**Background**

Road crews lose flagmen to traffic, and drivers ignore static signs. We make site-safety equipment and sell through dealers. They ask for a solar-charged flag-waving robot: a life-size, dressed dummy flagman on a battery base, with two red flags and an amber beacon. It is a cheap product, so cost weighs heavily. We expect 600 a year.

**Goals**

- About 2.1 m tall, wearing stock workwear: size 175 suit, size 44 boots, hard hat.
- Waving seen from the road ahead and from a side road: 30 swings a minute, at least 75° per arm, a 0.1 kg flag in each hand, in wind up to 10 m/s.
- Beacon light at least 1.1 m above the road.
- 12 V supply. A 10-hour shift daily, two shifts without sun, and five fine-weather shifts between mains charges.
- A dealer can change the battery through a locked opening without dismantling the figure.

**Constraints**

- Arms and staffs sweep no more than 2,000 mm in width, cloth not counted. Base with panel: at most 1,100 × 700 mm.
- At most 50 kg, for two people to lift.
- Stands free in 12 m/s wind, and in 20 m/s with site lines or sandbags.
- Tied down on site, it withstands 150 N fore and aft at the shoulders, 75 N at the beacon and a 50 N knock at a cuff.
- A blocked arm yields at 40 N or less at the cuff. Finger gaps beside the arms are at least 25 mm.
- A stop button behind the figure, 900 to 1,600 mm up. Releasing it must not restart the arms, and the beacon keeps flashing.
- Outdoors, IP23.
- We are a sheet-metal and assembly shop. Injection moulds are ruled out at this volume, and large sheets don't fit our tumbler, so their edges are brushed by hand.

The designer's answer:

## What the road asks of a dummy flagman

Two cases size the structure. With the base tied down, a 150 N push at the shoulder bar, 1,650 mm up, puts 150 × 1.325 = 199 N m into the ankles. A 50 N knock at a cuff puts 50 × 0.564 = 28 N m into a shoulder. The cuff also has to yield before it hurts anyone, so the drive needs a release.

Wind decides the base. I estimate that 12 m/s asks 98 N m fore and aft and 61 N m sideways, flags not counted.

## Choosing the layout

| Choice | Taken | Alternative | Why it loses |
|---|---|---|---|
| Arm directions | Right arm sideways, left arm forward | Both sideways | With 855 mm from shoulder to tip, they sweep 2 × 1,025 = 2,050 mm, and a side road sees little |
| Swing | Crank and rocker, motor turning one way | Reversing motor on the shoulder | 36,000 reversals a shift, with end switches, and the gearbox carries the 28 N m knock |
| Support | Steel frame inside thin shells | Load-bearing plastic legs | About 11 MPa at each ankle, in polyethylene that softens in the sun |
| Footing | Two 750 mm skids | The 500 mm box alone | 41 kg × 9.81 × 0.246 m = 99 N m against 98: no margin |
| Panel | 30 W, tilted 48° | About 52 W, to balance a full shift | At the same width and tilt, the base grows to about 1,170 mm |

The left forearm is bent 22° outward, so that its flag clears the beacon. The arms and staffs then sweep about 1,555 mm.

## A shoulder that swings, holds and lets go

Both shoulders use the same linkage: crank 35, rod 120, rocker 50, on centres of 125 mm. It gives 89° of swing, from 22° to 111° above hanging. Steel lengths set both ends, so there are no sensors. The two arms drift out of phase, which does no harm.

| At each shoulder | Value |
|---|---|
| Weight, arm level | 0.7 kg × 9.81 × 0.35 m = 2.4 N m |
| Allowance for wind | 1.6 N m |
| Needed | 4 N m |
| Available from the 4 N m gearmotor | 4 / 0.83 = 4.8 N m, where the rocker moves fastest |
| Hub holds / lets go | about 11 / 15 N m, estimated |

Near each end of the swing, crank and rod line up, and motor torque no longer limits the force. So each arm hub is a detent: six disc springs press its V-groove onto a pin through the shaft. It lets go at 15 / 0.58 = 26 N at the right cuff and about 28 N at the bent left one. The arm sinks, and clicks back in when lifted.

The 10 mm shaft runs in two pillow blocks, so the gearbox carries no bending from the arm. On the left, where the arm overhangs the bearings, a knock puts 28 N m / 98 mm³ = about 290 MPa into it, and 28 N m / 88 mm³ = about 320 MPa where the detent pin's hole crosses it. Mild steel would yield, so both shafts are 42CrMo4, to be ordered quenched and tempered: it then yields at about 900.

The right shaft points fore and aft, so its blocks sit on a fork welded to the motor plate. The left shaft points sideways, and one folded bracket carries blocks and motor.

## From shoulders to road

Two 25 × 25 × 1.5 leg posts share the push: 99 N m / 0.98 cm³ = about 100 MPa, against 235. Each foot has two M8 bolts 64 mm apart, so the push adds 1.6 kN to a bolt preloaded to about 15 kN. Steel spacers in the boot soles take that preload, since PVC would creep. A 25 × 25 × 3 angle under each foot spreads the load across the deck.

The pole is 20 × 1.5 tube. With 75 N at its top it sees 66 N m / 375 mm³ = 175 MPa at its socket, and with the push at the lens's top 74 / 375 = 197 MPa, against 355 for its S355. A cross tube under the deck takes the leverage.

## Materials and processes at 600 a year

| Pieces | Material | Process and what it asks |
|---|---|---|
| Box, deck, door, panel bracket | DC01, 1.2 and 1.5 mm | Laser, hand brushing while flat, fold, powder; box welded |
| Posts, hip bar, spine, shoulder bar | S235 tube | Sawn and drilled; sleeves round the bolts stop the walls crushing |
| Stiffeners | S355 angle | Sawn, drilled |
| Drive brackets, fork | S355, 4 mm; right motor plate 5 mm | Laser; left one folded, right one tabbed and welded |
| Cranks, rockers | S235, 10 mm | Laser blanks, then bored or reamed, and tapped |
| Shoulder shafts | 42CrMo4 | Turned, cross-drilled, ground |
| Arm hubs | C45 | Turned, milled, groove hardened |
| Arm tubes, staffs | 6061-T6 tube | Sawn; left arm draw-bent |
| Head, legs | HDPE | Rotational moulding, for closed hollow shapes |
| Torso halves, hatch | ABS, 2.5 mm | Vacuum forming, for open shapes |
| Skids | 6063-T6 tube | Sawn, drilled |
| Flags, flag sleeves | Polyester cloth | Cut with sealed edges, sewn |

Bought: gearmotors, pillow blocks, rod ends, battery, charge controller, panel, beacon, buttons, lock, hinges and all workwear. Dealers can source most of these themselves.

## Power and wires

At 19 W a shift takes 19 × 10 / 12.8 = 14.8 Ah. Five hours of sun return 5 × 1.7 = 8.5 Ah. Four fifths of the 50 Ah battery then last 40 / 6.3 = 6 shifts.

One six-core lead with an inline plug rises from the deck up the spine to both motors and the stop button. No wire crosses a moving joint. Inside the box, the wires from the door side to the electronics tray are tied along the front wall, above the battery's way out. The stop button drops a self-holding relay; the beacon has its own branch. Only the start button on the box pulls the relay in again.

## Building and servicing it

1. Weld and coat the box; fit skids and panel bracket.
2. Build each drive on its bracket and run it on the bench.
3. Bolt up frame, drives, head and left arm; close the torso.
4. Dress the figure. The right arm goes in through the jacket's cuff, and is held by one screw.
5. Set the figure on the deck and drive the foot bolts up through holes in the floor, then plug these.
6. Fit electrics and battery through the door, then pole, beacon and panel.

To change the battery: part its plug, undo one wing screw, take off the strap, slide the battery back, lift it over the sill and draw it out. A hatch in the back opens onto the drives.

## Check against the brief

- **Height:** met, 2.1 m to the hat.
- **Workwear:** met; stock suit, boots and hat. The soles are punched for bolts and drains, and the jacket's back has a bound hole for the stop button.
- **Swing:** met, 89° at 30 a minute, one arm across the road and one along it.
- **Waving in 10 m/s:** to be tested; 4 × 0.83 = 3.3 of the motor's 4 N m, before friction.
- **Beacon:** met, lens from 1,254 mm up.
- **12 V, a shift a day and two without sun:** met by calculation, 0.8 × 640 / 19 = 27 hours from a 12.8 V battery.
- **Five fine shifts:** met by calculation, 6. The sun alone doesn't carry full speed; that is the price of the small panel.
- **Battery change:** met, through the 250 × 200 opening.
- **Swept width:** met, 1,555 mm. **Base:** met, about 945 × 600 mm.
- **Mass:** met; 36 kg specified, though my tally of pieces is nearer 41. To be weighed.
- **Free in 12 m/s:** to be tested; at 41 kg it holds about 148 and 95 N m against 98 and 61, at 36 kg still 131 and 84, but flags are not counted.
- **20 m/s:** to be tested, with lines from the deck's four holes or three 20 kg sandbags.
- **150 N at the shoulders:** missed. As beams, the posts meet it, but the hip bar may keep a local set of about 0.1 mm. The bar needs a thicker wall, with its bolt sleeves cut shorter to match. How thick has to be worked out from the pull at each hip bolt, 150 × 0.485 / (2 × 0.026) = 1,400 N, which bends the posts' walls as well.
- **75 N at the beacon:** pole meets it; deck to be tested.
- **50 N at the cuff:** shafts meet it, and so does the right motor plate. In 4 mm sheet it would come out at about its 355 MPa yield, with no margin; in 5 mm the bending is 355 × (4/5)² = 227 MPa. The arm tubes meet it too: 25.4 N m / 270 mm³ = 94 MPa where they leave their hubs, against about 240. The fork and the left drive bracket, both 4 mm, have still to be worked out for the 28 N m.
- **Yielding arm:** to be tested; by estimate 26 to 28 N, and up to (15 + 2.4) / 0.54 = 32 N when a level arm comes down with its weight.
- **Finger gaps:** to be gauged on the formed shells; right about 31 mm, left 28 at the arm tube. The left detent pin turns in the middle of the armhole, whose edge is more than 55 mm from the shaft's axis, so over 55 − 12 = 43 mm from the pin's ends.
- **Stop button:** met, at 1,356 mm, with a separate start.
- **IP23:** to be tested.
- **Cost:** not costed; material, bought parts and hours have to be priced before release. No piece that we make needs an injection mould.

The model that follows still has the hip bar with the thin wall, which holds up its release.

design.py (build123d, millimetres) builds the pieces and their assembly, and ends with product, the parts list, where each made piece names the folder of its shop programs. Its other words: bodies: what moves as one, the first standing still; joins: how the copies of a body hold; joints: a tree, each at 0 in the pose drawn; holds_by: the pair that keeps a setting, or hand, or load; loops: pins that close a linkage; cables: drawn only; order: each copy with the way it comes from, and how far; show: about six seconds of the product at work; slings: cloth or cord fast to two bodies; yearly: how many are made in a year; spec: the ratings, loads, sizes and flows of such a product; drives: what moves each axis; tools: tool points with their payload. Part 1 of 4:

FILE: design.py
"""Solar flag-waving traffic robot: a dressed mannequin on a battery box, with one crank-and-rocker drive in each shoulder."""

import functools
import math
from bisect import bisect
from itertools import accumulate

from build123d import *


# ---- Battery box
DECK, DECK_Z, DECK_T, DECK_LIP = 550, 300, 1.5, 16
DECK_HOLE, DECK_HOLES = 9, [(255, 250), (262, -250)]  # one in the overhang at each corner, for the lines to four ground stakes
BOX, BOX_T, BOX_BEND = 500, 1.2, 1.5  # wall thickness
EDGE_BREAK, SMALL_HOLE = 0.3, 100  # box, door and panel bracket have their cut edges brushed off on both faces; holes under this girth that take a fastener, gland or plug stay square
BOX_H = DECK_Z - DECK_T
BOX_FRONT = -DECK / 2
BOX_MID = BOX_FRONT + BOX / 2
SKID_W, SKID_H, SKID_WALL, SKID_R, SKID_L, SKID_X = 30, 20, 2, 3, 750, 232  # two skids keep the floor out of the wet, and reach past the box against the wind
SKID_BOLTS, SKID_WAY, SKID_CAP = 450, 16, (4, 13)  # bolt pitch, the hole for the socket, and the end plug's head and depth
FLOOR_Z = SKID_H + BOX_T
BREATHER, BREATHERS, BREATHER_PITCH, BREATHER_Z = 8, 7, 60, 288  # under the deck's rear overhang, for heat and the battery's gas
DRAIN, DRAIN_PITCH = 8, 400
FOOT_WAY, FLOOR_PLUG = 20, (24, 1.5, 8.7)  # a hole in the floor under each foot bolt, for its socket, and the head, height and depth of the plug that shuts it
OPENING, OPENING_AT = (250, 200), (-40, 137)  # the door's opening in the +x wall, y and z
DOOR_T, DOOR_LAP, DOOR_R, DOOR_GAP, OPENING_R, GASKET_W, GASKET_T = 1.5, 10, 4, 3, 8, 9, 4.5  # the shut door squeezes its gasket of soft EPDM sponge by a third
HINGE_D, HINGE_L, HINGE_PIN, HINGE_PITCH = 10, 40, 5.5, 150
HINGE_X, HINGE_Y = BOX / 2 + HINGE_D / 2, OPENING_AT[0] - OPENING[0] / 2 - DOOR_LAP - 16
DOOR_X = BOX / 2 + DOOR_GAP + DOOR_T  # the door's outer face
DOOR_SWING = 166
PEG_L, PEG_PITCH, PEG_GAP = 19, 200, 2  # two pegs in the door lie under the opening's top edge, so that it lifts off its hinges only when it is open
LOCK_D, LOCK_FLATS, LOCK_L, LOCK_CAM = 19, 16, 16, 35  # standard 19 x 16 cam lock
LOCK_Y = OPENING_AT[0] + OPENING[0] / 2 - LOCK_CAM + 8
STIFFENER, STIFFENER_T, STIFFENER_L, STIFFENER_GAUGE = 25, 3, 496, 15  # from wall to wall under each foot
GLAND_HOLE, SIDE_GLAND, DECK_GLAND = 12.2, (-225, 259), (0, 105)  # M12 glands
M4_HOLE, M5_HOLE, M6_HOLE, M8_HOLE = 4.5, 5.5, 6.6, 9
RIVET_HOLE, RIVET_HEAD = {4: 6, 6: 9}, {4: 1, 6: 1.5}  # standard flat-head rivet nuts, by thread
CLINCH_HOLE, CLINCH_BODY = {5: 6.4, 6: 8.7}, {5: (8.7, 2), 6: (11, 4)}  # standard self-clinching nuts, by thread

# ---- Solar panel and its bracket
PANEL_W, PANEL_L, PANEL_H, PANEL_WALL, PANEL_TILT = 540, 450, 25, 1.5, 48
CELL, CELL_GAP, CELLS, BUS_BARS, BUS_BAR = (152, 31), (5, 2.5), (3, 12), 3, 1.8
PANEL_BOLT_IN, PANEL_BOLT_UP = 22, 10  # from the frame's ends, and from its back
PANEL_TOP_BOLT = (-295, 359)
PANEL_SPAN = PANEL_L - 2 * PANEL_BOLT_IN
RAIL_SPAN = PANEL_SPAN * math.cos(math.radians(PANEL_TILT))
RAIL_Z = PANEL_TOP_BOLT[1] - PANEL_SPAN * math.sin(math.radians(PANEL_TILT))
RAIL_IN = PANEL_W / 2 + RIVET_HEAD[6]
BRACKET_T, RAIL_END, RAIL_BELOW, RAIL_ABOVE, RAIL_FOOT, BRACKET_R = 1.5, 14, 28, 11, 24, 6
UPRIGHT_SIDE, UPRIGHT_BACK, UPRIGHT_END = 33, 48, 16
UPRIGHT_BOLT_X, UPRIGHT_BOLT_Z = 237, (80, 260)

# ---- Beacon and pole
POLE_AT, POLE_D, POLE_WALL, POLE_L = (172, -222), 20, 1.5, 922
POLE_LEAD, POLE_LEAD_HOLE = 32, 8  # the lead's outlet, below the top
POLE_TAPER_L, POLE_TAPER, POLE_TIP_R, POLE_BLEND_R = 3, 15, 0.3, 2  # the foot's lead-in to ISO 3601-2, with both edges rounded, starts inside the O-ring's bore
POLE_TIP_D = POLE_D - 2 * POLE_TAPER_L * math.tan(math.radians(POLE_TAPER))
SOCKET_D, SOCKET_H, SOCKET_BORE, SOCKET_SPIGOT, SOCKET_WAY, SOCKET_FLOOR, SOCKET_SCREW = 34, 50, 20.5, (24.3, 28), 14, 2, 28
SPIGOT_HOLE, BRACE_W = 24.5, 50  # a cross tube under the deck, from stiffener to wall, takes the pole's leverage
POLE_RING, RING_GROOVE, RING_Z = 3, (24.8, 4), 42  # an O-ring 20 x 3, squeezed by a fifth, keeps rain out of the box
LAMP_PLATE_D, LAMP_PLATE_T, BEACON_PCD, BEACON_STUD, BEACON_LEAD = 104, 2, 76, 10, (30, 6)
BEACON_D, BEACON_BASE, BEACON_RING, LENS_D, LENS_H, LENS_CROWN, LENS_FLUTES = 106, 24, 4, 102, 70, 9, 40

# ---- Inner frame, from square tube
FIGURE_Y = 150  # the figure's middle plane
TUBE, TUBE_WALL, TUBE_R = 25, 1.5, 3
SHOULDER_Z = 1685
PLATE_T, RIGHT_PLATE_T, PLATE_BEND = 4, 5, 6  # drive brackets and neck bracket; at 4, a knock at the cuff would bend the right motor plate to its yield
BAR_FRONT = FIGURE_Y + 35.5  # front face of hip bar, spine and shoulder bar
POST_X, POST_Y, POST_TOP, POST_SUNK = 84, BAR_FRONT - TUBE / 2, 1195, 4
SOLE_T, SOLE_SQUEEZE, SOLE_HOLE = 16, 0.8, 13.4  # the foot plate squeezes the sole down to its spacers
FOOT_PLATE, FOOT_T, FOOT_BOLT = (40, 82), 10, 32  # the M8 bolts end 2 below the plate's top
FOOT_Z = DECK_Z + SOLE_T
POST_PLAY, POST_CORNER = 0.6, 1  # the cut socket takes tube that is 0.25 over size, and its corners clear the tube's
SPACER_D, SPACER_WALL = 14, 2.5  # each bears the preload of a foot bolt, class 8.8 at 25 N m
CRUSH_D, CRUSH_WALL, CRUSH_HOLE, CRUSH_L = 10, 1.5, 10.4, TUBE - TUBE_WALL  # a short tube round each bolt keeps the square tube from being squashed
HIP_L, HIP_H, HIP_Z, HIP_BOLT = 204, 50, 1165, 13
BAR_ENDS, VENT, VENT_Z = (-126, 175), 4, 30
STAY_W, STAY_T, STAY_TAB, STAY_FLANGE, STAY_Z = 25, 2, 13, 25, (1300, 1438)
SEAM_L, SEAM_T, SEAM_EDGE, SEAM_Z, SEAM_PITCH, SEAM_TURN = 124, 1.5, 9, 1400, 100, 7.5  # a strip behind each side seam screws the shells into one tube
NECK_Z, NECK_W, NECK_REACH, NECK_BOLT, NECK_SCREWS = 1725, 48, 66, 13, [(-14, -24), (14, -24), (0, 6)]
NECK_SEAT = NECK_Z - RIVET_HEAD[4]

# ---- Shoulder drives: a worm gearmotor turns a crank, whose rod rocks the shoulder shaft
CRANK, ROD, ROCKER, CENTRES = 35, 120, 50, 125
LEVER_T, LEVER_BOSS, LEVER_EYE, LEVER_GAP = 10, 22, 18, 8.5  # the gap keeps the levers at least 4 clear of the motor's screws
ROD_STUD, JAM_NUT_H = 80, 3  # the rod is M6 studding between two ball ends, which tilt 13 degrees each way, so the two shafts need not be parallel
ROD_END_D, ROD_END_W, ROD_END_L, ROD_END_NECK, ROD_END_HEX, ROD_END_TAPPED, BALL_D, BALL_W = 18, 6.75, 30, 10, (11, 5), 12, 12.7, 9  # standard female rod end M6
LINK_SPACER_D, LINK_SPACER_L, LINK_SPACER_BORE, PIN_L = (14, 9), 16, 6.2, 35  # the spacers carry the rod 5 clear of the motor shaft's end
SHAFT_D, SHAFT_PLAY, SHAFT_CHAMFER, CROSS_PIN = 10, 0.02, 0.6, 4
BLOCK_H, BLOCK_L, BLOCK_W, BLOCK_BOLTS, BLOCK_FOOT, BLOCK_GRUB = 18, 67, 16, 53, 6, 9.5  # KP000 pillow block
MOTOR_PCD, MOTOR_BOSS, MOTOR_POST, MOTOR_POST_H, MOTOR_TAPPED = 50.8, 22, 13, 12, 14  # the wiper motors' standard flange: three M6 on a 2 inch circle
GEARBOX_D, GEARBOX_H, WORM_OFFSET, WORM_D = 66, 26, -30, 20
MOTOR_D, MOTOR_FROM, MOTOR_L, MOTOR_SHAFT, MOTOR_OUT = 45, 42, 80, 12, 32
CONE_TAPER, CONE_L, CONE_TEETH, CONE_THREAD = 1 / 3, 9, 24, 8  # the wiper motors' knurled cone 1:3; its M8 nut, at 15 N m, draws the crank on for 23 N m by friction alone
MOTOR_SEAT = 34  # half the plate's width round a motor
GUARD_W, GUARD_H, GUARD_T, GUARD_BEND, GUARD_FOOT, GUARD_SCREWS = 52, 55, 2, 3, 17, 36
GUARD_REACH = CRANK + LEVER_EYE / 2 + 6
MOTOR_RPM, MOTOR_TORQUE, MOTOR_STALL = 30, 4, 16
RIGHT_X, RIGHT_DIP, RIGHT_BLOCKS, RIGHT_SHAFT, RIGHT_BOLTS = -170, 43, (-33, 39), (-48, 54), (-112, -37)  # blocks and shaft ends in y, from the middle plane
LEFT_X, LEFT_PLATE, LEFT_BLOCKS, LEFT_SHAFT, LEFT_BOLTS = 234, 90, (113, 175), (70, 258), (114, 162)
FORK_EDGE, FORK_PRONG, FORK_THROAT, FORK_WELD, FORK_TAB = 10, 19, -22, (-105, -37), 28  # heights from the shaft
BAR_Z = SHOULDER_Z - BLOCK_H - PLATE_T - TUBE / 2
ROCKER_NEAR, ROCKER_FAR = (math.degrees(math.acos((CENTRES**2 + ROCKER**2 - (ROD + s * CRANK) ** 2) / (2 * CENTRES * ROCKER))) for s in (-1, 1))
ARM_LOW = 22  # degrees from hanging
ARM_HIGH = ARM_LOW + ROCKER_FAR - ROCKER_NEAR
RIGHT_POSE, LEFT_POSE = 93, 59

# ---- Arms and flags
HUB_D, HUB_FLATS, HUB_BACK, HUB_HEAD, HUB_SPIGOT, HUB_BOLT, HUB_CHAMFER, HUB_LEAD = 30, 19, 11, 14, 42, 32, 2, 0.5
# Each hub is a detent: six disc springs press its V-groove on a pin through the shaft, with 720 N. Greased, it holds 11 N m without play and lets go at 15, which is 12 N m at the worm.
# The arm then sinks, and clicks back in at the same angle when it is lifted.
DETENT_PIN, DETENT_PRESS, DETENT_DEEP = 24, 0.02, 1.7  # the pin's length, its interference in the shaft, and the depth of the 90 degree groove
DISC_D, DISC_BORE, DISC_T, DISC_FREE, DISC_SQUEEZE, DISCS = 20, 10.2, 1.1, 1.55, 0.15, 6  # DIN 2093 A 20, stacked alternately; riding out squeezes each to 0.3 of its 0.34
THRUST_WASHER, CLIP_T, CLIP_LUG, CLIP_GROOVE = (10.5, 20, 2), 1, 3.3, (9.6, 1.1)  # ISO 7089 M10, and DIN 471 10 x 1 with its groove
DETENT_AT = HUB_FLATS / 2 - DETENT_DEEP + CROSS_PIN / math.sqrt(2)  # the pin's axis, from the arm's
DISC_H = DISC_FREE - DISC_SQUEEZE
CLIP_AT = HUB_FLATS / 2 + DISCS * DISC_H + THRUST_WASHER[2]
ARM_D, ARM_WALL, ARM_L, SPIGOT_PLAY = 20, 1, 580, 0.2
ARM_KNEE, ARM_SPLAY, ARM_BEND = 82, 22, 120  # the forward arm is bent outward, so that its flag clears the beacon
PLUG_L, PLUG_LIP, PLUG_BORE, PLUG_DEEP, PLUG_PIN = 40, 3, 10.2, 32, 16
FILLER_D, FILLER_L, FILLER_BACK = 42, 270, 150  # the last 150 of the tube are bare and smooth, for the cuff to ride on
STAFF_D, STAFF_WALL, STAFF_L = 10, 1.5, 305
FLAG_L, FLAG_T, FLAG_SEAM = 260, 0.5, (16, 28)  # along the staff, cloth, and where the stitched seam lies from the staff's axis
POCKET_SLACK, POCKET_BEND = 3, 4  # the flag's sleeve slides loosely over the staff
FLAG_TIE, FLAG_TIE_HOLE, FLAG_TIE_AT, FLAG_START = (2.5, 1), 3, 15, 1  # a nylon tie through sleeve and staff
FLAG_DRAPE = [(54, 160, -20), (25, 100, 58), (40, 0, 0)]  # a flat, then radius and angle of a wave
FLAG_TURN = 46  # of the right flag about its staff; the left one is half a turn further
CAP_D, CAP_L, CAP_BORE = 14, 14, 9.6

# ---- Mannequin and suit. Rows give a section's sizes at a height; n is its fullness, 2 for an ellipse
CLOTH, SHELL, SHELL_DRAFT, SHELL_SEAM, HEAD_WALL, LEG_WALL = 1, 2.5, 0.05, 1, 3, 2.5  # walls
ARMHOLE_X, FRONT_TOP, BACK_TOP, HEM_Z, HEM_H = 218, 1790, 1822, 1135, 42
SHELL_X = (-180, 196)  # the shells' armholes leave a finger 25 or more beside each arm over its whole swing
# z, half width, front, back, n
SHOULDERS = [(1752, 218, 84, 92, 1.9), (1768, 170, 73, 85, 1.7), (1787, 120, 61, 77, 1.7), (1805, 84, 54, 71, 1.9), (1822, 66, 51, 68, 2)]
JACKET = [(1135, 182, 122, 116, 2.5), (1180, 195, 127, 120, 2.5), (1260, 212, 133, 124, 2.5), (1335, 215, 134, 124, 2.5), (1440, 209, 132, 122, 2.5), (1495, 206, 130, 121, 2.5),
          (1525, 218, 129, 120, 2.45), (1570, 238, 127, 119, 2.4), (1640, 255, 120, 116, 2.3), (1700, 256, 106, 108, 2.2), (1735, 240, 92, 98, 2), *SHOULDERS]
HIPS, WAIST, CHEST = (157, 99, 93, 2.5), (149, 92, 87, 2.5), (165, 96, 96, 2.5)
WAIST_Z, WAIST_GRIP, WAISTBAND_T = (1200, 1230), 0.2, 2.5  # the trousers' elastic grips the waist, and can't pass the wider hips
TORSO = [(1140, *HIPS), (1155, *HIPS), *[(z, *WAIST) for z in WAIST_Z], (1285, 160, *CHEST[1:]), (1330, *CHEST), (1470, *CHEST), (1530, 178, 105, 98, 2.5), (1568, 197, 108, 101, 2.45),
         (1640, 232, 107, 103, 2.3), (1700, 246, 100, 102, 2.2), (1735, 240, 92, 98, 2), *SHOULDERS]
HATCH, HATCH_R, HATCH_Z, HATCH_LAP, HATCH_SCREWS = (200, 170), 20, 1580, 22, (224, 120)
JACKET_FOLDS = [(-150, 1290, 0.55, 22, 110, -6), (-100, 1250, 0.5, 20, 90, 5), (-62, 1420, 0.1, 24, 150, -3), (85, 1400, -0.15, 26, 170, -4), (150, 1300, -0.3, 22, 130, 4)]  # x, z, slant, width, length, depth
PLACKET_W, PLACKET_TOP = 52, 1768
BUTTON_D, BUTTON_T, BUTTONS = 15, 2.5, [(0, 1740, 2), (-50, 1153, 1)]  # at throat and hem: x, z, and the layers of cloth that lie on the front there
WELT, WELT_TURN = [(1280, 33), (1415, 50)], 2.4  # the slanted side pockets: z and angle of each end, and the angle of half their width
TAPE_W, STRIPE_W, TAPE_T = 46, 13, 0.8
CHEST_TAPE_Z, CHEST_TAPE_X, BACK_TAPE_Z = 1696, (28, 206), 1415
COLLAR_Z, COLLAR_TILT, COLLAR_H, COLLAR_T, COLLAR_NECK, COLLAR_FLARE, COLLAR_CUT = 1786, 30, 42, 1.5, (67, 54, 108), 28, 30  # neck: half width, front, back
# z, inner side, outer side, front, back, n
TROUSERS = [(676, 22, 148, 56, 108, 2.5), (715, 13, 157, 68, 114, 2.4), (790, 8, 154, 68, 108, 2.3), (880, 5, 156, 76, 104, 2.3), (960, 4, 160, 88, 104, 2.3), (1010, 2, 164, 96, 105, 2.3),
            (1050, -10, 167, 102, 106, 2.35), (1120, -62, 170, 107, 106, 2.4), (1170, -130, 164, 103, 98, 2.5),
            *[(z, WAIST_GRIP - WAIST[0], *(size - WAIST_GRIP for size in WAIST[:3]), WAIST[3]) for z in WAIST_Z]]
TROUSER_FOLDS = [(70, 735, 2.2, 46, 70, -6), (95, 800, -1.6, 40, 70, 4), (55, 900, -0.2, 16, 110, -4), (120, 980, 0.25, 18, 100, 3)]
# outward from the middle, bottom, top, half depth, widest line
RIGHT_SLEEVE = [(218, 1525, 1752, 70, 1650), (245, 1531, 1735, 64, 1645), (295, 1537, 1718, 58, 1640), (360, 1541, 1718, 53, 1640), (460, 1552, 1723, 50, 1647), (555, 1570, 1728, 47, 1658),
                (636, 1602, 1733, 43, 1676), (688, 1653, 1736, 33, 1697)]
# The cuffs are open and are not fixed to the arms. Over a swing the right sleeve's top seam draws its cuff 90 up the arm, and the left sleeve's underside 100, so no seam is ever taut.
CUFF, CUFF_R, CUFF_SAG = (716, 748), 27, 3
# in the plane of the bent arm, from the armhole: inner seam, outer seam, rise of the top, hang of the underside
LEFT_SLEEVE = [(0, 0, 76, 0, -66, 64, 138), (0.4, 4, 82, 12, -62, 63, 137), (1, 8, 96, 29, -50, 61, 134), (2, 11, 124, 54, -4, 57, 128), (3, 14, 164, 84, 78, 50, 118), (4, 26, 228, 118, 178, 43, 110),
               (5, 52, 308, 154, 278, 36, 100), (6, 92, 390, 190, 374, 31, 84), (7, 132, 464, 216, 458, 28, 56)]
LEFT_CUFF = (508, 540)
LEFT_TAPE_FROM, LEFT_TAPE_TURN, LEFT_TAPE_L = (0, -24), 21, 520
RIGHT_TAPE_END = 655
# z, half width, front, back, n; about the post
LEG = [(0, 31, 38, 38, 2.4), (110, 30, 37, 38, 2.3), (200, 36, 41, 48, 2.1), (290, 42, 47, 56, 2), (420, 45, 58, 48, 2), (520, 52, 70, 50, 2), (680, 64, 92, 58, 2), (800, 67, 98, 62, 2)]  # it ends 14 under the hip bar, for 1% of shrinkage and for heat
LEG_EDGE, LEG_PLAY = 8, 0.6
# z, half width at the ball, half width at the heel, toe, heel, toe-out
BOOT = [(12, 53, 39, 194, 86, 10), (30, 52, 39, 191, 87, 10), (48, 49, 39, 176, 86, 9), (62, 46, 39, 142, 83, 7), (80, 43, 39, 100, 78, 4), (110, 41, 39, 68, 68, 1), (150, 40, 39, 57, 62, 0),
        (220, 45, 44, 58, 68, 0), (300, 50, 50, 62, 74, 0), (388, 52, 52, 64, 74, 0)]
BOOT_WALL, HEEL_BREAST = 3, (-70, -6, 7)
TREAD, TREAD_Y = (6, 4), (-178, -156, -134, -112, -90, 12, 52, 72)  # the grooves between the sole's lugs
SOLE_DRAINS = [(0, HEEL_BREAST[1]), (0, TREAD_Y[-2])]  # punched under the post's bore and behind the foot plate, so that rain runs out through the arch and a groove of the heel
HEEL_RIB, HEEL_RIB_Z = (1.5, 4, 36), range(110, 160, 10)  # rise, width, and how far behind the post they begin
FOXING = (1.5, 3, 23)  # the moulded bead above the sole: rise, width, height
HEAD_Y = FIGURE_Y + 6
# z, half width, front, back, n of the front
HEAD = [(1725, 49, 47, 50, 2), (1790, 51, 48, 52, 2), (1804, 52, 53, 53, 2), (1813, 53, 76, 53, 1.7), (1822, 55, 94, 54, 1.7), (1836, 59, 101, 55, 1.8), (1852, 63, 100, 57, 2), (1880, 69, 102, 64, 2.1),
        (1905, 73, 102, 73, 2.3), (1930, 75, 101, 82, 2.5), (1950, 76, 104, 87, 2.5), (1985, 74, 100, 87, 2.3), (2015, 64, 83, 75, 2.1), (2035, 47, 59, 54, 2), (2047, 24, 30, 28, 2)]
# x, z, width, height, rise: bridge, nose, tip, nostril, socket, eye, brow, cheek, lips, groove and chin
FACE = [(0, 1924, 8, 16, 6), (0, 1902, 10, 14, 13), (0, 1888, 10, 8, 13), (14, 1884, 7, 7, 6), (30, 1928, 17, 11, -9), (31, 1925, 11, 6, 4), (30, 1945, 22, 7, 2), (46, 1902, 16, 14, 4),
        (0, 1865, 20, 6, 6), (0, 1852, 17, 5, 6), (0, 1843, 18, 5, -1.5), (0, 1830, 18, 9, 3)]
EAR = (1914, 12, 26, 14)  # z, width, height, rise
HAT_AT, HAT_PITCH, HAT_WALL = (0, FIGURE_Y, 1974), 4, 2.5
HAT_DOME, HAT_RIB, HAT_BRIM, HAT_PEAK = (99, 118, 112), (44, 124), (115, 132, 10), (78, 158)
HARNESS_Z, HARNESS_T = (1964, 2000), 1.5
STRAP_AT, STRAP_TILT, STRAP_W, STRAP_T = (-82, 1810), 18, 11, 1.5  # under the chin, from the head's axis
STRAP = [(0, 4), (20, 7), (35, 18), (50, 46), (65, 84), (73, 124), (76, 156), (75, 190)]  # x, and the way up
BUCKLE, BUCKLE_AT, BUCKLE_LEAN = (4, 14, 15), (-67.5, 83), 16

# ---- Electrics
BATTERY, BATTERY_AT = (197, 165, 170), (0, -189)  # the standard case of 40 to 50 Ah, at the front wall, where it balances the figure
BATTERY_STRAP_W, BATTERY_STRAP_T, BATTERY_STRAP_FOOT, BATTERY_PLAY, BATTERY_SCREW = 30, 2, 58, 1.5, 130  # one wing screw, square behind the door, with 27 of room round its wings
STRAP_TONGUE, STRAP_SLOT, GUIDE_L = 94, (32, 3), 60  # the strap's other end lies in a slot of the front wall; an angle on the floor guides each side of the battery
BATTERY_PAD, BATTERY_PAD_GAP = (30, 70, 6), 4.2  # firm sponge, squeezed by 30%, takes up the battery's tolerance
TRAY, TRAY_T, TRAY_R = (180, 192), 1.5, 5  # on the far wall, square behind the door's opening
TRAY_STUD_PITCH, STUD_D, STUD_L, STUD_HOLE = (156, 140), 5, 12, 6  # self-clinching M5 studs
CONTROLLER, CONTROLLER_Y, CONTROLLER_HOLES = (133, 70, 30), -58, (124, 50)
BOARD, BOARD_Y, BOARD_HOLES, BOARD_T = (112, 96), 45, (103, 87), 1.6
TERMINAL_Y, TERMINAL_PITCH = 41, 5.08  # keyed sockets along two edges
TERMINALS = {"supply": (-39, TERMINAL_Y), "stop button": (-25, -TERMINAL_Y), "right motor": (-11, TERMINAL_Y), "left motor": (11, TERMINAL_Y), "beacon": (33, TERMINAL_Y),
             "start button": (-39, -TERMINAL_Y), "charger": (39, -TERMINAL_Y)}
STANDOFF_D, STANDOFF_L = 4.2, 8
CONTROL_AT, CONTROL_H, CONTROL_FOOT, CONTROL_FLANGE, CONTROL_SCREWS = (176, 150), 124, 32, 104, (20, 90)  # the switch bracket on the front wall, by the door: x and z
CONTROL_OUT, CONTROL_PITCH, CONTROL_HOLE = 78, 42, 12.2  # switch, fuse holder and charging socket, all M12
START_AT, BUTTON_HOLE = (-170, 230), 22.3  # the start button is on the rear wall, away from the traffic and out of both arms' sweep
START_RISE, START_TRAVEL = 13, 3
STOP_Z, STOP_OUT, STOP_WINDOW = 1356, 120, 44  # the stop button stands out of the figure's back, in the open and out of both arms' sweep
STOP_BRACKET_W, STOP_BRACKET_T, STOP_BRACKET_BEND, STOP_BRACKET_FOOT = 50, 3, 4, (9, 21)  # each foot reaches so far to either side of its screw
BUTTONHOLE, STOP_PATCH = (50, 31), (90, 68)  # the jacket buttons over the stop's head; a yellow patch binds the hole
STOP_D, STOP_COLLAR, STOP_HEAD, STOP_STEM, STOP_RISE, STOP_TRAVEL = 22, (29.5, 11), (40, 19), 18, 39, 5  # standard 22 mm mushroom button
STOP_PANEL, STOP_NUT, STOP_THREAD, STOP_BLOCK, STOP_DEEP = 2, (29, 6), 13, (10, 38), 47
INLINE_D, INLINE_L, LEAD, CORE = 16, 56, 5, 1.3
BATTERY_PLUG, BATTERY_PLUG_PITCH, BATTERY_PLUG_AT = (16, 8, 24), 7.2, (122, -138, 212)
LOOM_D, LOOM_Z, LOOM_TIES, LOOM_TIE_FOOT, LOOM_TIE_HOLE = 13, 240, (80, -50, -180), 4, 4.8  # all wires that cross the box are tied along the front wall, above the battery's way
TIE_W, TIE_T, TIE_Z = 4.8, 1.3, (1255, 1370)
INLINE_AT = [((312, -278, 296), (0, 1, 0)), ((*DECK_GLAND, 372), (0, 0, 1)), ((162, -246, 1110), (-3, 0, 4))]  # the plugs of panel, body and beacon: middle and direction

UP, DOWN = (Align.CENTER, Align.CENTER, Align.MIN), (Align.CENTER, Align.CENTER, Align.MAX)
X, Y, Z = Vector(1, 0, 0), Vector(0, 1, 0), Vector(0, 0, 1)


# ---- Lofting: a net is a list of sections, each a list of points
def through(rows, at):
    """The sizes at any place between the rows, on curves that pass through them and never overshoot."""
    k = min(max(bisect([r[0] for r in rows], at) - 1, 0), len(rows) - 2)
    step = rows[k + 1][0] - rows[k][0]
    t = (at - rows[k][0]) / step

    def slope(i, j):
        p, q = ((rows[m + 1][j] - rows[m][j]) / (rows[m + 1][0] - rows[m][0]) for m in (max(i - 1, 0), min(i, len(rows) - 2)))
        return 2 * p * q / (p + q) if p * q > 0 else 0

    return [(1 + 2 * t) * (1 - t) ** 2 * rows[k][j] + t * (1 - t) ** 2 * step * slope(k, j) + t * t * (3 - 2 * t) * rows[k + 1][j] + t * t * (t - 1) * step * slope(k + 1, j) for j in range(1, len(rows[0]))]


def spread(start, end, steps):
    return [start + (end - start) * k / steps for k in range(steps + 1)]


def evenly(points, steps):
    """Points at even steps along a chain of points."""
    run = [0, *accumulate(math.dist(a, b) for a, b in zip(points, points[1:]))]
    spots = [(min(bisect(run, s) - 1, len(run) - 2), s) for s in spread(0, run[-1], steps)]
    return [[a + (b - a) * (s - run[i]) / (run[i + 1] - run[i]) for a, b in zip(points[i], points[i + 1])] for i, s in spots]


def levels(rows, start, end, steps):
    """Heights for a loft's sections, closer where the outline turns in or out."""
    return [p[0] for p in evenly([(z, *through(rows, z)) for z in spread(start, end, 200)], steps)]


def oval(turn, n):
    """The point of a unit section of fullness n at an angle."""
    c, s = math.cos(math.radians(turn)), math.sin(math.radians(turn))
    r = (abs(c) ** n + abs(s) ** n) ** (-1 / n)
    return r * c, r * s


def swell(*offsets):
    return math.exp(-sum(o * o for o in offsets))


def lifted(net, lift, closed=False):
    """The net moved out by lift, square to its surface. The end sections stay in their planes, and so do the seams of a half."""
    out, last, count = [], len(net) - 1, len(net[0])
    middle = sum(net[last // 2], Vector()) / count
    normals = [[(row[(j + 1) % count if closed else min(j + 1, count - 1)] - row[j - 1 if closed else max(j - 1, 0)]).cross(net[min(i + 1, last)][j] - net[max(i - 1, 0)][j]).normalized()
                for j in range(count)] for i, row in enumerate(net)]
    way = math.copysign(1, normals[last // 2][count // 2].dot(net[last // 2][count // 2] - middle))
    seam = (net[0][0] - net[0][-1]).cross(net[last][0] - net[0][-1]).normalized() if not closed else None
    flat_seam = seam and all(abs((row[j] - net[0][0]).dot(seam)) < 1e-6 for row in net for j in (0, -1))
    for i, row in enumerate(net):
        plane = (row[count // 3] - row[0]).cross(row[2 * count // 3] - row[0]).normalized()
        moves = [(n - plane * n.dot(plane)) / (1 - n.dot(plane) ** 2) if i in (0, last) else n for n in normals[i]]
        if flat_seam:
            for j in (0, -1):
                moves[j] -= seam * moves[j].dot(seam)
        out.append([p + m * (way * lift) for p, m in zip(row, moves)])
    return out


def curve(points, closed=False):
    return Edge.make_spline(points, periodic=closed, parameters=list(range(len(points) + closed)))


def panel(net, under, over):
    """A skin that lies from under to over above the net."""
    return Solid.make_loft([Wire([curve(a), Edge.make_line(a[-1], b[-1]), curve(b[::-1]), Edge.make_line(b[0], a[0])]) for a, b in zip(lifted(net, over), lifted(net, under))])


def hull(net):
    """The solid inside closed sections."""
    return Solid.make_loft([Wire([curve(row, True)]) for row in net])


def trimmed(solid, **bounds):
    """The solid within bounds in x, y and z."""
    spans = [sorted(bounds.get(axis, (-3000, 3000))) for axis in "xyz"]
    with BuildPart() as piece:
        add(solid)
        with Locations(tuple(sum(span) / 2 for span in spans)):
            Box(*(b - a for a, b in spans), mode=Mode.INTERSECT)
    return piece.part


def seen_from(plane, net):
    return [[plane.to_local_coords(p) for p in row] for row in net]


def folds(table, x, z):
    return sum(depth * swell((x - fx - slant * (z - fz)) / wide, (z - fz) / long) for fx, fz, slant, wide, long, depth in table)


# ---- Mannequin: origin on the floor under the figure's middle; side is -1 for the front and 1 for the back
def trunk_point(rows, side, turn, z, creases=()):
    half, front, back, n = through(rows, z)
    c, s = oval(turn, n)
    x = half * c * (1 - SHELL_DRAFT * s)
    return Vector(x, side * s * ((front if side < 0 else back) + folds(creases, x * -side, z)), z)


@functools.cache
def torso_net(side):
    return [[trunk_point(TORSO, side, t, z) for t in spread(0, 180, 36)] for z in levels(TORSO, TORSO[0][0], FRONT_TOP if side < 0 else BACK_TOP, 52)]


def torso_seat(x, z):
    """The place on the outside of the back shell at x and z, with its Z square to the shell."""
    def point(x, z):
        turns = spread(180, 0, 360)
        row = [trunk_point(TORSO, 1, t, z) for t in turns]
        k = bisect([p.X for p in row], x)
        return row[k - 1] + (row[k] - row[k - 1]) * ((x - row[k - 1].X) / (row[k].X - row[k - 1].X))

    normal = (point(x, z + 4) - point(x, z - 4)).cross(point(x + 4, z) - point(x - 4, z)).normalized()
    return Plane(point(x, z) - normal * CLOTH, z_dir=normal)


@functools.cache
def hatch_seats():
    return [torso_seat(i * HATCH_SCREWS[0] / 2, HATCH_Z + k * HATCH_SCREWS[1] / 2) for i in (-1, 1) for k in (-1, 1)]


def seam_seat(hand, side, z):
    """The place on the outside of a shell beside a side seam, with its Z square to the shell."""
    before, at, after = (trunk_point(TORSO, side, 90 - hand * (90 - SEAM_TURN - t), z) for t in (-0.5, 0, 0.5))
    normal = (after - before).cross(Z).normalized() * hand * side
    return Plane(at - normal * CLOTH, z_dir=normal)


@functools.cache
def shell_seats(side):
    """Two screws go into the stays, and two into each seam strip."""
    return [*[Plane((0, side * (CHEST[1] - CLOTH), z), z_dir=Y * side) for z in STAY_Z], *[seam_seat(hand, side, SEAM_Z + k * SEAM_PITCH / 2) for hand in (1, -1) for k in (-1, 1)]]


def torso_half(side):
    with BuildPart() as shell:
        add(trimmed(panel(torso_net(side), -CLOTH - SHELL, -CLOTH), x=SHELL_X, y=(side * SHELL_SEAM / 2, side * 200)))  # open at waist, neck and both shoulders
        with Locations(*shell_seats(side)):
            Cylinder(M5_HOLE / 2, 12, mode=Mode.SUBTRACT)  # for M4, with play for the formed shell
    return shell.part


def make_torso_front():
    return torso_half(-1)


def make_torso_back():
    with BuildPart() as shell:
        add(torso_half(1))
        with BuildSketch(Plane.XZ):  # service window behind the drives, and a hole for the stop button's contacts
            with Locations((0, HATCH_Z)):
                RectangleRounded(*HATCH, HATCH_R)
            with Locations((0, STOP_Z)):
                Circle(STOP_WINDOW / 2)
        extrude(amount=-200, mode=Mode.SUBTRACT)
        with Locations(*hatch_seats()):
            Cylinder(RIVET_HOLE[4] / 2, 12, mode=Mode.SUBTRACT)
    return shell.part


@functools.cache
def hatch_net():
    reach = HATCH[1] / 2 + HATCH_LAP
    return [[trunk_point(TORSO, 1, t, z) for t in spread(28, 152, 24)] for z in spread(HATCH_Z - reach, HATCH_Z + reach, 16)]


HATCH_PLAY = 0.03  # flat heads on a curved shell
HATCH_LIFT = RIVET_HEAD[4] + HATCH_PLAY - CLOTH


def make_hatch():
    reach = HATCH[0] / 2 + HATCH_LAP
    with BuildPart() as hatch:
        add(trimmed(panel(hatch_net(), HATCH_LIFT, HATCH_LIFT + SHELL), x=(-reach, reach)))
        with Locations(*hatch_seats()):
            Cylinder(M4_HOLE / 2, 12, mode=Mode.SUBTRACT)
    return hatch.part


def leg_hull(inset):
    """The leg's outside, or its room at a wall's inset; both ends are flat, with a rounded edge."""
    top, edge, net = LEG[-1][0], LEG_EDGE - inset, []
    rim = [(LEG_EDGE - edge * math.cos(math.radians(a)), edge * (1 - math.sin(math.radians(a)))) for a in (0, 25, 48, 70, 90)]
    middle = [(z, 0) for z in (12, 18, 28, 45, 70, *spread(110, top - 110, 12), top - 70, top - 45, top - 28, top - 18, top - 12)]
    for z, tuck in [*rim, *middle, *[(top - z, tuck) for z, tuck in rim[::-1]]]:
        half, front, back, n = through(LEG, z)
        less = inset + tuck
        net.append([Vector((half - less) * c, ((front + back) / 2 - less) * s + (back - front) / 2, z) for c, s in (oval(t, n) for t in spread(0, 360, 24)[:-1])])
    return hull(net)


def make_leg():
    with BuildPart() as leg:
        add(leg_hull(0))
        add(leg_hull(LEG_WALL), mode=Mode.SUBTRACT)
        with BuildSketch(Plane.XY.offset(-1), Plane.XY.offset(LEG[-1][0] - 9)):  # the post passes through both ends and keys the leg
            RectangleRounded(TUBE + LEG_PLAY, TUBE + LEG_PLAY, TUBE_R + LEG_PLAY / 2)
        extrude(amount=10, mode=Mode.SUBTRACT)
    return leg.part


def head_point(turn, z):
    """The angle runs from the nape round the face and back."""
    half, front, back, n = through(HEAD, z)
    c, s = oval(90 + turn, n if 90 < turn < 270 else 2)
    x, y = half * c, s * (front if s < 0 else back)
    ear = EAR[3] * swell(y / EAR[1], ((z - EAR[0]) / EAR[2]) ** 2)
    relief = sum(rise * swell((x - at) / wide, (z - fz) / high) for fx, fz, wide, high, rise in FACE for at in {fx, -fx}) * min(max(-2 * s, 0), 1)
    return Vector(x + math.copysign(ear, x), y - relief, z)


HEAD_TURNS = [t + 32 * math.sin(math.radians(t)) for t in spread(0, 360, 88)[:-1]]  # closest on the face


@functools.cache
def head_net():
    heights = [*spread(NECK_Z + 16, 1794, 10), *levels(HEAD, 1799, 1826, 9), *spread(1830, 1954, 31), *levels(HEAD, 1959, HEAD[-1][0], 20)]
    return [[head_point(t, z) for t in HEAD_TURNS] for z in heights]


def head_hull(inset):
    """The head's outside, or its room at a wall's inset; the neck ends flat, with a rounded edge."""
    net = lifted(head_net(), -inset, True) if inset else head_net()
    edge, foot = LEG_EDGE - inset, net[0]
    if inset:
        net = [*net[:-2], [Vector(p.X, p.Y, HEAD[-1][0] - inset) for p in head_net()[-1]]]
    rim = [(LEG_EDGE - edge * math.cos(math.radians(a)), edge * (1 - math.sin(math.radians(a)))) for a in (0, 30, 60, 90)] + [(11.5, 0)]
    return hull([[Vector(p.X, p.Y, 0) - Vector(p.X, p.Y, 0).normalized() * tuck + Z * (NECK_Z + up) for p in foot] for up, tuck in rim] + net)


def make_head():
    with BuildPart() as head:
        add(head_hull(0))
        add(head_hull(HEAD_WALL), mode=Mode.SUBTRACT)
        with Locations(*[(x, y, NECK_Z) for x, y in NECK_SCREWS]):
            Cylinder(RIVET_HOLE[4] / 2, 12, mode=Mode.SUBTRACT)
    return head.part


# ---- Suit: a bought two-piece work suit, drawn panel by panel as it hangs on the figure. Its seam allowances are left out
def jacket_net(side, heights, turns=spread(0, 180, 44)):
    return [[trunk_point(JACKET, side, t, z, JACKET_FOLDS) for t in turns] for z in heights]


@functools.cache
def jacket_panel_net(side):
    return jacket_net(side, levels(JACKET, HEM_Z, FRONT_TOP if side < 0 else BACK_TOP, 52))


def band_net(side, z, wide):
    return jacket_net(side, spread(z - wide / 2, z + wide / 2, 4))


@functools.cache
def jacket_panel(side):
    return panel(jacket_panel_net(side), -CLOTH, 0)


@functools.cache
def make_jacket_left():
    return trimmed(jacket_panel(-1), x=(0, ARMHOLE_X))


@functools.cache
def make_jacket_right():
    return trimmed(jacket_panel(-1), x=(-ARMHOLE_X, 0))


def with_buttonhole(cloth):
    with BuildPart() as piece:
        add(cloth)
        with BuildSketch(Plane.XZ):
            with Locations((0, STOP_Z)):
                SlotOverall(*BUTTONHOLE)
        extrude(amount=-200, mode=Mode.SUBTRACT)
    return piece.part


@functools.cache
def make_jacket_back():
    return with_buttonhole(trimmed(jacket_panel(1), x=(-ARMHOLE_X, ARMHOLE_X)))


def make_stop_patch():
    return with_buttonhole(trimmed(panel(band_net(1, STOP_Z, STOP_PATCH[1]), 0, TAPE_T), x=(-STOP_PATCH[0] / 2, STOP_PATCH[0] / 2)))


def hem_net(side):
    return band_net(side, HEM_Z + HEM_H / 2, HEM_H)


def make_front_hem():
    return trimmed(panel(hem_net(-1), 0, CLOTH))


def make_back_hem():
    return trimmed(panel(hem_net(1), 0, CLOTH))


def placket_net():
    return jacket_net(-1, levels(JACKET, HEM_Z + HEM_H, PLACKET_TOP, 32), spread(72, 108, 8))


def make_placket():
    return trimmed(panel(placket_net(), 0, 2 * CLOTH), x=(-PLACKET_W / 2, PLACKET_W / 2))


def welt(hand):
    net = [[trunk_point(JACKET, -1, 90 - hand * (90 - turn - t), z, JACKET_FOLDS) for t in spread(-WELT_TURN, WELT_TURN, 4)] for z, turn in evenly(WELT, 10)]
    return trimmed(panel(net, 0, CLOTH))


def make_left_welt():
    return welt(1)


def make_right_welt():
    return welt(-1)


def make_button():
    r = BUTTON_D / 2
    with BuildPart() as button:
        add(turned((0, 0), (r - 0.5, 0), (r, 1), (r - 0.5, BUTTON_T), (r - 2, BUTTON_T), (r - 3, BUTTON_T - 0.8), (0, BUTTON_T - 0.8)))
        with GridLocations(3.5, 3.5, 2, 2):
            Hole(0.8)
    return button.part


LAYERS = {"tape": (TAPE_W, 0), "stripe": (STRIPE_W, TAPE_T)}  # a fluorescent webbing, and the reflective strip that is stitched along it: width and lift


def chest_band(layer, hand):
    wide, lift = LAYERS[layer]
    return trimmed(panel(band_net(-1, CHEST_TAPE_Z, wide), lift, lift + TAPE_T), x=[hand * x for x in CHEST_TAPE_X])


def make_left_chest_tape():
    return chest_band("tape", 1)


def make_right_chest_tape():
    return chest_band("tape", -1)


def make_left_chest_stripe():
    return chest_band("stripe", 1)


def make_right_chest_stripe():
    return chest_band("stripe", -1)


def back_band(layer):
    wide, lift = LAYERS[layer]
    return trimmed(panel(band_net(1, BACK_TAPE_Z, wide), lift, lift + TAPE_T))


def make_back_tape():
    return back_band("tape")


def make_back_stripe():
    return back_band("stripe")


COLLAR_SEAT = Plane((0, 0, COLLAR_Z)).rotated((COLLAR_TILT, 0, 0))


def collar_plane(hand):
    """The collar's half is cut square to these axes: its front edge runs from the throat out to the point."""
    return Plane(COLLAR_SEAT.location * Rot(0, 0, -hand * COLLAR_CUT))


@functools.cache
def collar_net(hand):
    """Rings from the seam on the shoulders up to the fold round the neck."""
    def on_jacket(p):
        half, front, back, n = through(JACKET, min(p.Z, BACK_TOP))
        y = abs(p.Y) / (front if p.Y < 0 else back)
        return (abs(p.X) / half / (1 - SHELL_DRAFT * min(y, 1))) ** n + y**n < 1

    spokes = []
    for turn in spread(90, 450, 48)[:-1]:
        c, s = oval(turn, 2)
        seam = next(r / 4 for r in range(240, 800) if not on_jacket(COLLAR_SEAT.from_local_coords((c * r / 4, s * r / 4, 0))))
        foot = Vector(c, s, 0) * (seam + COLLAR_T + COLLAR_FLARE * max(-s, 0) ** 3)
        spokes.append((foot, Vector(COLLAR_NECK[0] * c, (COLLAR_NECK[2] + COLLAR_NECK[1]) / 2 * s + (COLLAR_NECK[2] - COLLAR_NECK[1]) / 2, 0)))
    net = [[COLLAR_SEAT.from_local_coords(foot + (top - foot) * (0.15 * t + 0.85 * t * t) + Z * (COLLAR_H * t)) for foot, top in spokes] for t in spread(0, 1, 5)]
    return seen_from(collar_plane(hand), net)


def collar_half(hand):
    net = collar_net(hand)
    throat, nape = net[-1][len(net[-1]) // 2], net[0][0]
    rows = [[row[(hand * k) % len(row)] for k in range(4, -29, -1)] for row in net]
    return trimmed(panel(rows, -COLLAR_T, 0), x=(nape.X, hand * 300), y=(throat.Y, 300))


def make_left_collar():
    return collar_half(1)


def make_right_collar():
    return collar_half(-1)


def trouser_point(hand, turn, z):
    """The angle runs from the outer seam over the back (positive) or the front (negative) to the inner seam."""
    inner, outer, front, back, n = through(TROUSERS, z)
    c, s = oval(turn, n)
    x = (outer + inner) / 2 + (outer - inner) / 2 * c * (1 - SHELL_DRAFT * abs(s) * min(max((z - HEM_Z) / 60, 0), 1))
    return Vector(hand * x, s * ((front if s < 0 else back) + folds(TROUSER_FOLDS, x, z)), z)


@functools.cache
def trouser_net(hand, side):
    return [[trouser_point(hand, side * t, z) for t in spread(0, 180, 28)] for z in levels(TROUSERS, TROUSERS[0][0], WAIST_Z[0], 40)]


def trouser_panel(hand, side):
    return trimmed(panel(trouser_net(hand, side), -CLOTH, 0), x=(0, hand * 300))


def make_left_trouser_front():
    return trouser_panel(1, -1)


def make_left_trouser_back():
    return trouser_panel(1, 1)


def make_right_trouser_front():
    return trouser_panel(-1, -1)


def make_right_trouser_back():
    return trouser_panel(-1, 1)


def make_waistband():
    with BuildPart() as band:
        for side in (-1, 1):
            add(panel([[trouser_point(1, side * t, z) for t in spread(0, 180, 28)] for z in spread(*WAIST_Z, 2)], -CLOTH, WAISTBAND_T - CLOTH))
    return band.part


def leg_band_net(hand):
    return [[trouser_point(hand, t, z) for t in spread(-30, 30, 10)] for z in spread(TROUSERS[0][0] + 8, HEM_Z, 24)]


def leg_band(layer, hand):
    wide, lift = LAYERS[layer]
    return trimmed(panel(leg_band_net(hand), lift, lift + TAPE_T), y=(-wide / 2, wide / 2))


def make_left_leg_tape():
    return leg_band("tape", 1)


def make_right_leg_tape():
    return leg_band("tape", -1)


def make_left_leg_stripe():
    return leg_band("stripe", 1)


def make_right_leg_stripe():
    return leg_band("stripe", -1)


def armhole(jacket, hand):
    """The outer edge of a panel's armhole, from the top down."""
    rim = jacket.faces().filter_by(Plane.YZ).sort_by(Axis.X)[0 if hand < 0 else -1]
    points = [rim.edges().sort_by(SortBy.LENGTH)[-1] @ t for t in spread(0, 1, 120)]
    return points if points[0].Z > points[-1].Z else points[::-1]


def set_in(net, root, over):
    """The net, eased into the armhole's own curve over its first sections."""
    root = [Vector(*p) for p in evenly([tuple(p) for p in root], len(net[0]) - 1)]
    return [[p + (r - first) * max(1 - i / over, 0) ** 2 for p, r, first in zip(row, root, net[0])] for i, row in enumerate(net)]


@functools.cache
def right_sleeve_net(side):
    rise = math.tan(math.radians(RIGHT_POSE - 90))
    rows = RIGHT_SLEEVE + [(x, z - CUFF_R, z + CUFF_R, CUFF_R, z) for x in CUFF for z in [SHOULDER_Z + (x + RIGHT_X) * rise - CUFF_SAG]]
    net = []
    for x in levels(rows, ARMHOLE_X, CUFF[1], 36):
        low, high, deep, mid = through(rows, x)
        arch = [(-x, side * deep * s, mid + c * (high - mid if c > 0 else mid - low)) for c, s in (oval(t, 2) for t in spread(0, 180, 90))]
        net.append([Vector(*p) for p in evenly(arch, 28)])
    return set_in(net, armhole(make_jacket_right() if side < 0 else make_jacket_back(), -1), 6)

def half_sleeve(net):
    """Half a sleeve, its end turned back and stitched as the cuff."""
    with BuildPart() as cloth:
        add(panel(net, -CLOTH, 0))
        add(panel(net[-3:], -CLOTH / 2, CLOTH))
    return cloth.part


def make_right_sleeve_front():
    return half_sleeve(right_sleeve_net(-1))


def make_right_sleeve_back():
    return half_sleeve(right_sleeve_net(1))


def right_band_net():
    """The tape's upper end dips into the armhole seam."""
    net = [front[6:0:-1] + back[:7] for front, back in zip(right_sleeve_net(-1), right_sleeve_net(1))][:28]
    return [lifted(net, -TAPE_T)[0], *net[1:]]


def right_sleeve_band(layer):
    wide, lift = LAYERS[layer]
    return trimmed(panel(right_band_net(), lift, lift + TAPE_T), x=(-RIGHT_TAPE_END, 0), y=(-wide / 2, wide / 2))


def make_right_sleeve_tape():
    return right_sleeve_band("tape")


def make_right_sleeve_stripe():
    return right_sleeve_band("stripe")


LEFT_SLEEVE_PLANE = Plane((ARMHOLE_X, 0, SHOULDER_Z), X, (0, math.cos(math.radians(LEFT_POSE)), -math.sin(math.radians(LEFT_POSE))))  # Y along the arm, Z toward its underside
LEFT_TAPE_PLANE = Plane(Pos(*LEFT_TAPE_FROM) * Rot(0, 0, -LEFT_TAPE_TURN))


@functools.cache
def left_sleeve_net(side):
    """side is -1 for the top sleeve and 1 for the under sleeve."""
    splay = math.radians(ARM_SPLAY)
    half = CUFF_R / math.cos(splay)
    rows = LEFT_SLEEVE + [(7 + (y - LEFT_SLEEVE[-1][2]) / 70, x - half, y, x + half, y, CUFF_R - CUFF_SAG, CUFF_R + CUFF_SAG)
                          for y in LEFT_CUFF for x in [LEFT_X - ARMHOLE_X + (y - ARM_KNEE) * math.tan(splay)]]
    net = []
    for k in spread(0, rows[-1][0], 36):
        x0, y0, x1, y1, top, hang = through(rows, k)
        arch = [((x0 + x1) / 2 + (x0 - x1) / 2 * c, (y0 + y1) / 2 + (y0 - y1) / 2 * c, side * s * (top if side < 0 else hang)) for c, s in (oval(t, 2) for t in spread(0, 180, 90))]
        net.append([Vector(*p) for p in evenly(arch, 28)])
    ring = [LEFT_SLEEVE_PLANE.to_local_coords(p) for p in armhole(make_jacket_left(), 1)[:-1] + armhole(make_jacket_back(), 1)[:0:-1]]
    cuts = [(i, a + (b - a) * (a.Z / (a.Z - b.Z))) for i, (a, b) in enumerate(zip(ring, ring[1:])) if a.Z * b.Z < 0]
    (i, inner), (j, outer) = cuts
    return set_in(net, [inner, *(ring[i + 1:j + 1] if side > 0 else (ring[j + 1:] + ring[:i + 1])[::-1]), outer], 14)


def make_left_top_sleeve():
    return half_sleeve(left_sleeve_net(-1))


def make_left_under_sleeve():
    return half_sleeve(left_sleeve_net(1))


def left_band_net():
    """The tape's upper end runs on into the armhole seam."""
    net = left_sleeve_net(-1)
    return seen_from(LEFT_TAPE_PLANE, [[p - X * k for p in net[0]] for k in (28, 21, 14, 7)] + net)


def left_sleeve_band(layer):
    wide, lift = LAYERS[layer]
    return trimmed(panel(left_band_net(), lift, lift + TAPE_T), x=(-wide / 2, wide / 2), y=(0, LEFT_TAPE_L))


def make_left_sleeve_tape():
    return left_sleeve_band("tape")


def make_left_sleeve_stripe():
    return left_sleeve_band("stripe")


# ---- Boots and hard hat, bought
def boot_ring(z, hand, grow=0):
    ball, heel_half, toe, heel, out = through(BOOT, max(z, BOOT[0][0]))
    ring = []
    for c, s in (oval(t, 2.4) for t in spread(90, 450, 32)[:-1]):
        forward = (1 - s) / 2
        half = heel_half + (ball - heel_half) * min(forward / 0.7, 1) + grow
        ring.append(Vector(half * c + hand * out * forward**2, (heel - toe) / 2 + ((heel + toe) / 2 + grow) * s, z))
    return ring


def boot(hand):
    heights = levels(BOOT, BOOT[0][0], BOOT[-1][0], 26)
    with BuildPart() as upper:
        add(hull([boot_ring(z, hand) for z in heights]))
        add(Solid.extrude(Face(Wire([curve(boot_ring(FOXING[2], hand, FOXING[0]), True)])), Z * FOXING[1]))
        for z in HEEL_RIB_Z:  # ribs up the back of the ankle
            add(trimmed(Solid.extrude(Face(Wire([curve(boot_ring(z, hand, HEEL_RIB[0]), True)])), Z * HEEL_RIB[1]), y=(HEEL_RIB[2], 100)))
        add(hull([boot_ring(z, hand, -BOOT_WALL * (1 + 1.6 * swell((z - 64) / 22))) for z in levels(BOOT, SOLE_T + SOLE_SQUEEZE, BOOT[-1][0] + 5, 26)]), mode=Mode.SUBTRACT)
        with Locations((0, -FOOT_BOLT), (0, FOOT_BOLT)):  # punched for the foot bolts
            Cylinder(SOLE_HOLE / 2, 2.5 * SOLE_T, mode=Mode.SUBTRACT)
        with Locations(*SOLE_DRAINS):
            Cylinder(DRAIN / 2, 2.5 * SOLE_T, mode=Mode.SUBTRACT)
    return upper.part


def sole(hand):
    with BuildPart() as tread:
        add(Face(Wire([curve(boot_ring(0, hand, 2), True)])))
        extrude(amount=BOOT[0][0], dir=Z)
        with BuildSketch(Plane.YZ):  # the arch in front of the heel, and the tread
            Polygon((HEEL_BREAST[0], 0), (HEEL_BREAST[1], 0), HEEL_BREAST[1:], align=None)
            with Locations(*[(y, 0) for y in TREAD_Y]):
                Rectangle(*TREAD, align=(Align.CENTER, Align.MIN))
        extrude(amount=80, both=True, mode=Mode.SUBTRACT)
        with Locations((0, -FOOT_BOLT), (0, FOOT_BOLT)):
            Cylinder(SOLE_HOLE / 2, 2.5 * SOLE_T, mode=Mode.SUBTRACT)
        with Locations(*SOLE_DRAINS):
            Cylinder(DRAIN / 2, 2.5 * SOLE_T, mode=Mode.SUBTRACT)
    return tread.part


def make_left_boot():
    return boot(1)


def make_right_boot():
    return boot(-1)


def make_left_sole():
    return sole(1)


def make_right_sole():
    return sole(-1)


@functools.cache
def hat_hull(inset):
    """Brim, peak and crown in one skin, with the rib from brow to nape."""
    wide, long, high = (size - inset for size in HAT_DOME)
    turns, net = spread(90, 450, 64)[:-1], []
    for out, drop in ((1, 1.5), (0.94, 1.05), (0.72, 0.75), (0.46, 0.48), (0.22, 0.16)):
        row = []
        for c, s in (oval(t, 2) for t in turns):
            peak = (HAT_PEAK[1] - HAT_BRIM[1]) * swell((c * HAT_BRIM[0] / HAT_PEAK[0]) ** 2) * (s < 0)
            row.append(Vector((wide + out * (HAT_BRIM[0] - HAT_DOME[0])) * c, (long + out * (HAT_BRIM[1] - HAT_DOME[1] + peak)) * s, -drop * HAT_BRIM[2] - 0.8 * inset))
        net.append(row)
    for up in (2, 6, 12, 19, 27, 35, 43, 51, 58, 64, 69, 73, 77, 80, 83, 85, 87, 88):
        r, z = math.cos(math.radians(up)) ** 0.85, math.sin(math.radians(up))
        rib = lambda x: (HAT_RIB[1] - HAT_DOME[2]) * swell((2 * x / HAT_RIB[0]) ** 2) * z
        net.append([Vector(wide * r * c, (long + rib(wide * r * c)) * r * s, high * z + rib(wide * r * c * (up < 88))) for c, s in (oval(t, 2) for t in turns)])
    return hull(net)


def make_hat():
    with BuildPart() as hat:
        add(hat_hull(0))
        add(hat_hull(HAT_WALL), mode=Mode.SUBTRACT)
    return hat.part


HAT_PLACE = Pos(HAT_AT) * Rot(-HAT_PITCH, 0, 0)


def make_hat_harness():
    """About the head's axis."""
    low, high = HARNESS_Z
    rings = lambda heights: [[head_point(t, z) for t in spread(0, 360, 36)[:-1]] for z in heights]
    with BuildPart() as harness:
        with Locations(Pos(0, -6, high - 5) * Rot(0, 0, 40), Pos(0, -6, high - 5) * Rot(0, 0, -40)):  # four lugs reach out to the shell
            Box(14, 3 * HAT_DOME[1], 4)
        add(Pos(0, -HEAD_Y, 0) * HAT_PLACE * hat_hull(HAT_WALL), mode=Mode.INTERSECT)
        add(hull(lifted(rings(spread(low, high, 4)), HARNESS_T, True)))
        add(hull(lifted(rings(spread(low - 4, high + 4, 4)), 0.1, True)), mode=Mode.SUBTRACT)
    return harness.part


def make_chin_strap():
    with BuildPart() as strap:
        with BuildSketch():
            with BuildLine():
                line = Spline(*[(-x, y) for x, y in STRAP[:0:-1]], *STRAP)
                offset(amount=STRAP_T, side=Side.RIGHT)
            make_face()
        extrude(amount=STRAP_W / 2, both=True)
        with Locations(BUCKLE_AT):  # the slide buckle on the right cheek
            Box(*BUCKLE, rotation=(0, 0, BUCKLE_LEAN))
    return strap.part


# ---- Sheet metal and sections
def folded(path, t, r):
    """The section of a bent sheet: path runs along one face, the metal lies to its left, r is the inside radius."""
    points = [Vector(*p) for p in path]
    ways = [(b - a).normalized() for a, b in zip(points, points[1:])]
    lefts = [Z.cross(w) for w in ways]
    other = [p + (a + b) * (t / (1 + a.dot(b))) for p, a, b in zip(points, lefts[:1] + lefts, lefts + lefts[-1:])]
    with BuildSketch(mode=Mode.PRIVATE) as section:
        Polygon(*points[::1], *other[::-1], align=None)
        for k, (a, b) in enumerate(zip(ways, ways[1:]), 1):
            outside, inside = (points[k], other[k]) if a.cross(b).Z > 0 else (other[k], points[k])
            for corner, radius in ((outside, r + t), (inside, r)):
                fillet(section.vertices().sort_by_distance(corner)[0], radius)
    return section.sketch


def brushed(sheet, t, edge):
    """The sheet of thickness t with its outline and its large openings broken by edge; 0 leaves it as the laser cuts it."""
    with BuildPart(mode=Mode.PRIVATE) as piece:
        add(sheet)
        if edge:
            cuts = piece.faces().filter_by(lambda face: 2 * face.area < t * sum(e.length for e in face.edges()))
            rims = [wire for face in piece.faces() - cuts for wire in face.wires() if wire.length > SMALL_HOLE]
            chamfer([e for rim in rims for e in rim.edges() if e in cuts.edges()], edge)
    return piece.part


def across(plane, spots, d, reach=700):
    """Round bars through the spots of a plane, for holes."""
    with BuildPart(mode=Mode.PRIVATE) as bars:
        with BuildSketch(plane):
            with Locations(*spots):
                Circle(d / 2)
        extrude(amount=reach, both=True)
    return bars.part


def square_tube(length, high=TUBE):
    """Along Z from 0; high is its size in X."""
    with BuildPart(mode=Mode.PRIVATE) as tube:
        with BuildSketch():
            RectangleRounded(high, TUBE, TUBE_R)
            RectangleRounded(high - 2 * TUBE_WALL, TUBE - 2 * TUBE_WALL, TUBE_R - TUBE_WALL, mode=Mode.SUBTRACT)
        extrude(amount=length)
    return tube.part


def round_tube(d, wall, length):
    with BuildPart(mode=Mode.PRIVATE) as tube:
        Cylinder(d / 2, length, align=UP)
        Cylinder(d / 2 - wall, length, align=UP, mode=Mode.SUBTRACT)
    return tube.part


def turned(*profile):
    """A body of revolution about Z from (radius, z) corners."""
    with BuildPart(mode=Mode.PRIVATE) as body:
        with BuildSketch(Plane.XZ):
            Polygon(*profile, align=None)
        revolve(axis=Axis.Z)
    return body.part


# ---- Battery box
WALL_IN = BOX / 2 - BOX_T
FOOT_BOLTS = [(i * POST_X, POST_Y + k * FOOT_BOLT) for i in (1, -1) for k in (-1, 1)]
UPRIGHT_BOLTS = [(i * UPRIGHT_BOLT_X, z) for i in (1, -1) for z in UPRIGHT_BOLT_Z]
TRAY_STUDS = [(i * TRAY_STUD_PITCH[0] / 2, k * TRAY_STUD_PITCH[1] / 2) for i in (-1, 1) for k in (-1, 1)]
FLOOR_NUTS = [*[(i * SKID_X, BOX_MID + k * SKID_BOLTS / 2) for i in (1, -1) for k in (-1, 1)], (BATTERY_AT[0], BATTERY_AT[1] + BATTERY_SCREW)]  # four for the skids, one for the battery's strap
STRAP_TOP = FLOOR_Z + BATTERY[2] + BATTERY_PAD_GAP + BATTERY_STRAP_T
CONTROL_SPOTS = [(-CONTROL_SCREWS[0], k * CONTROL_SCREWS[1] / 2) for k in (-1, 1)]
PEG_SPOTS = [(i * PEG_PITCH / 2, OPENING[1] / 2 - PEG_GAP - RIVET_HOLE[6] / 2) for i in (-1, 1)]
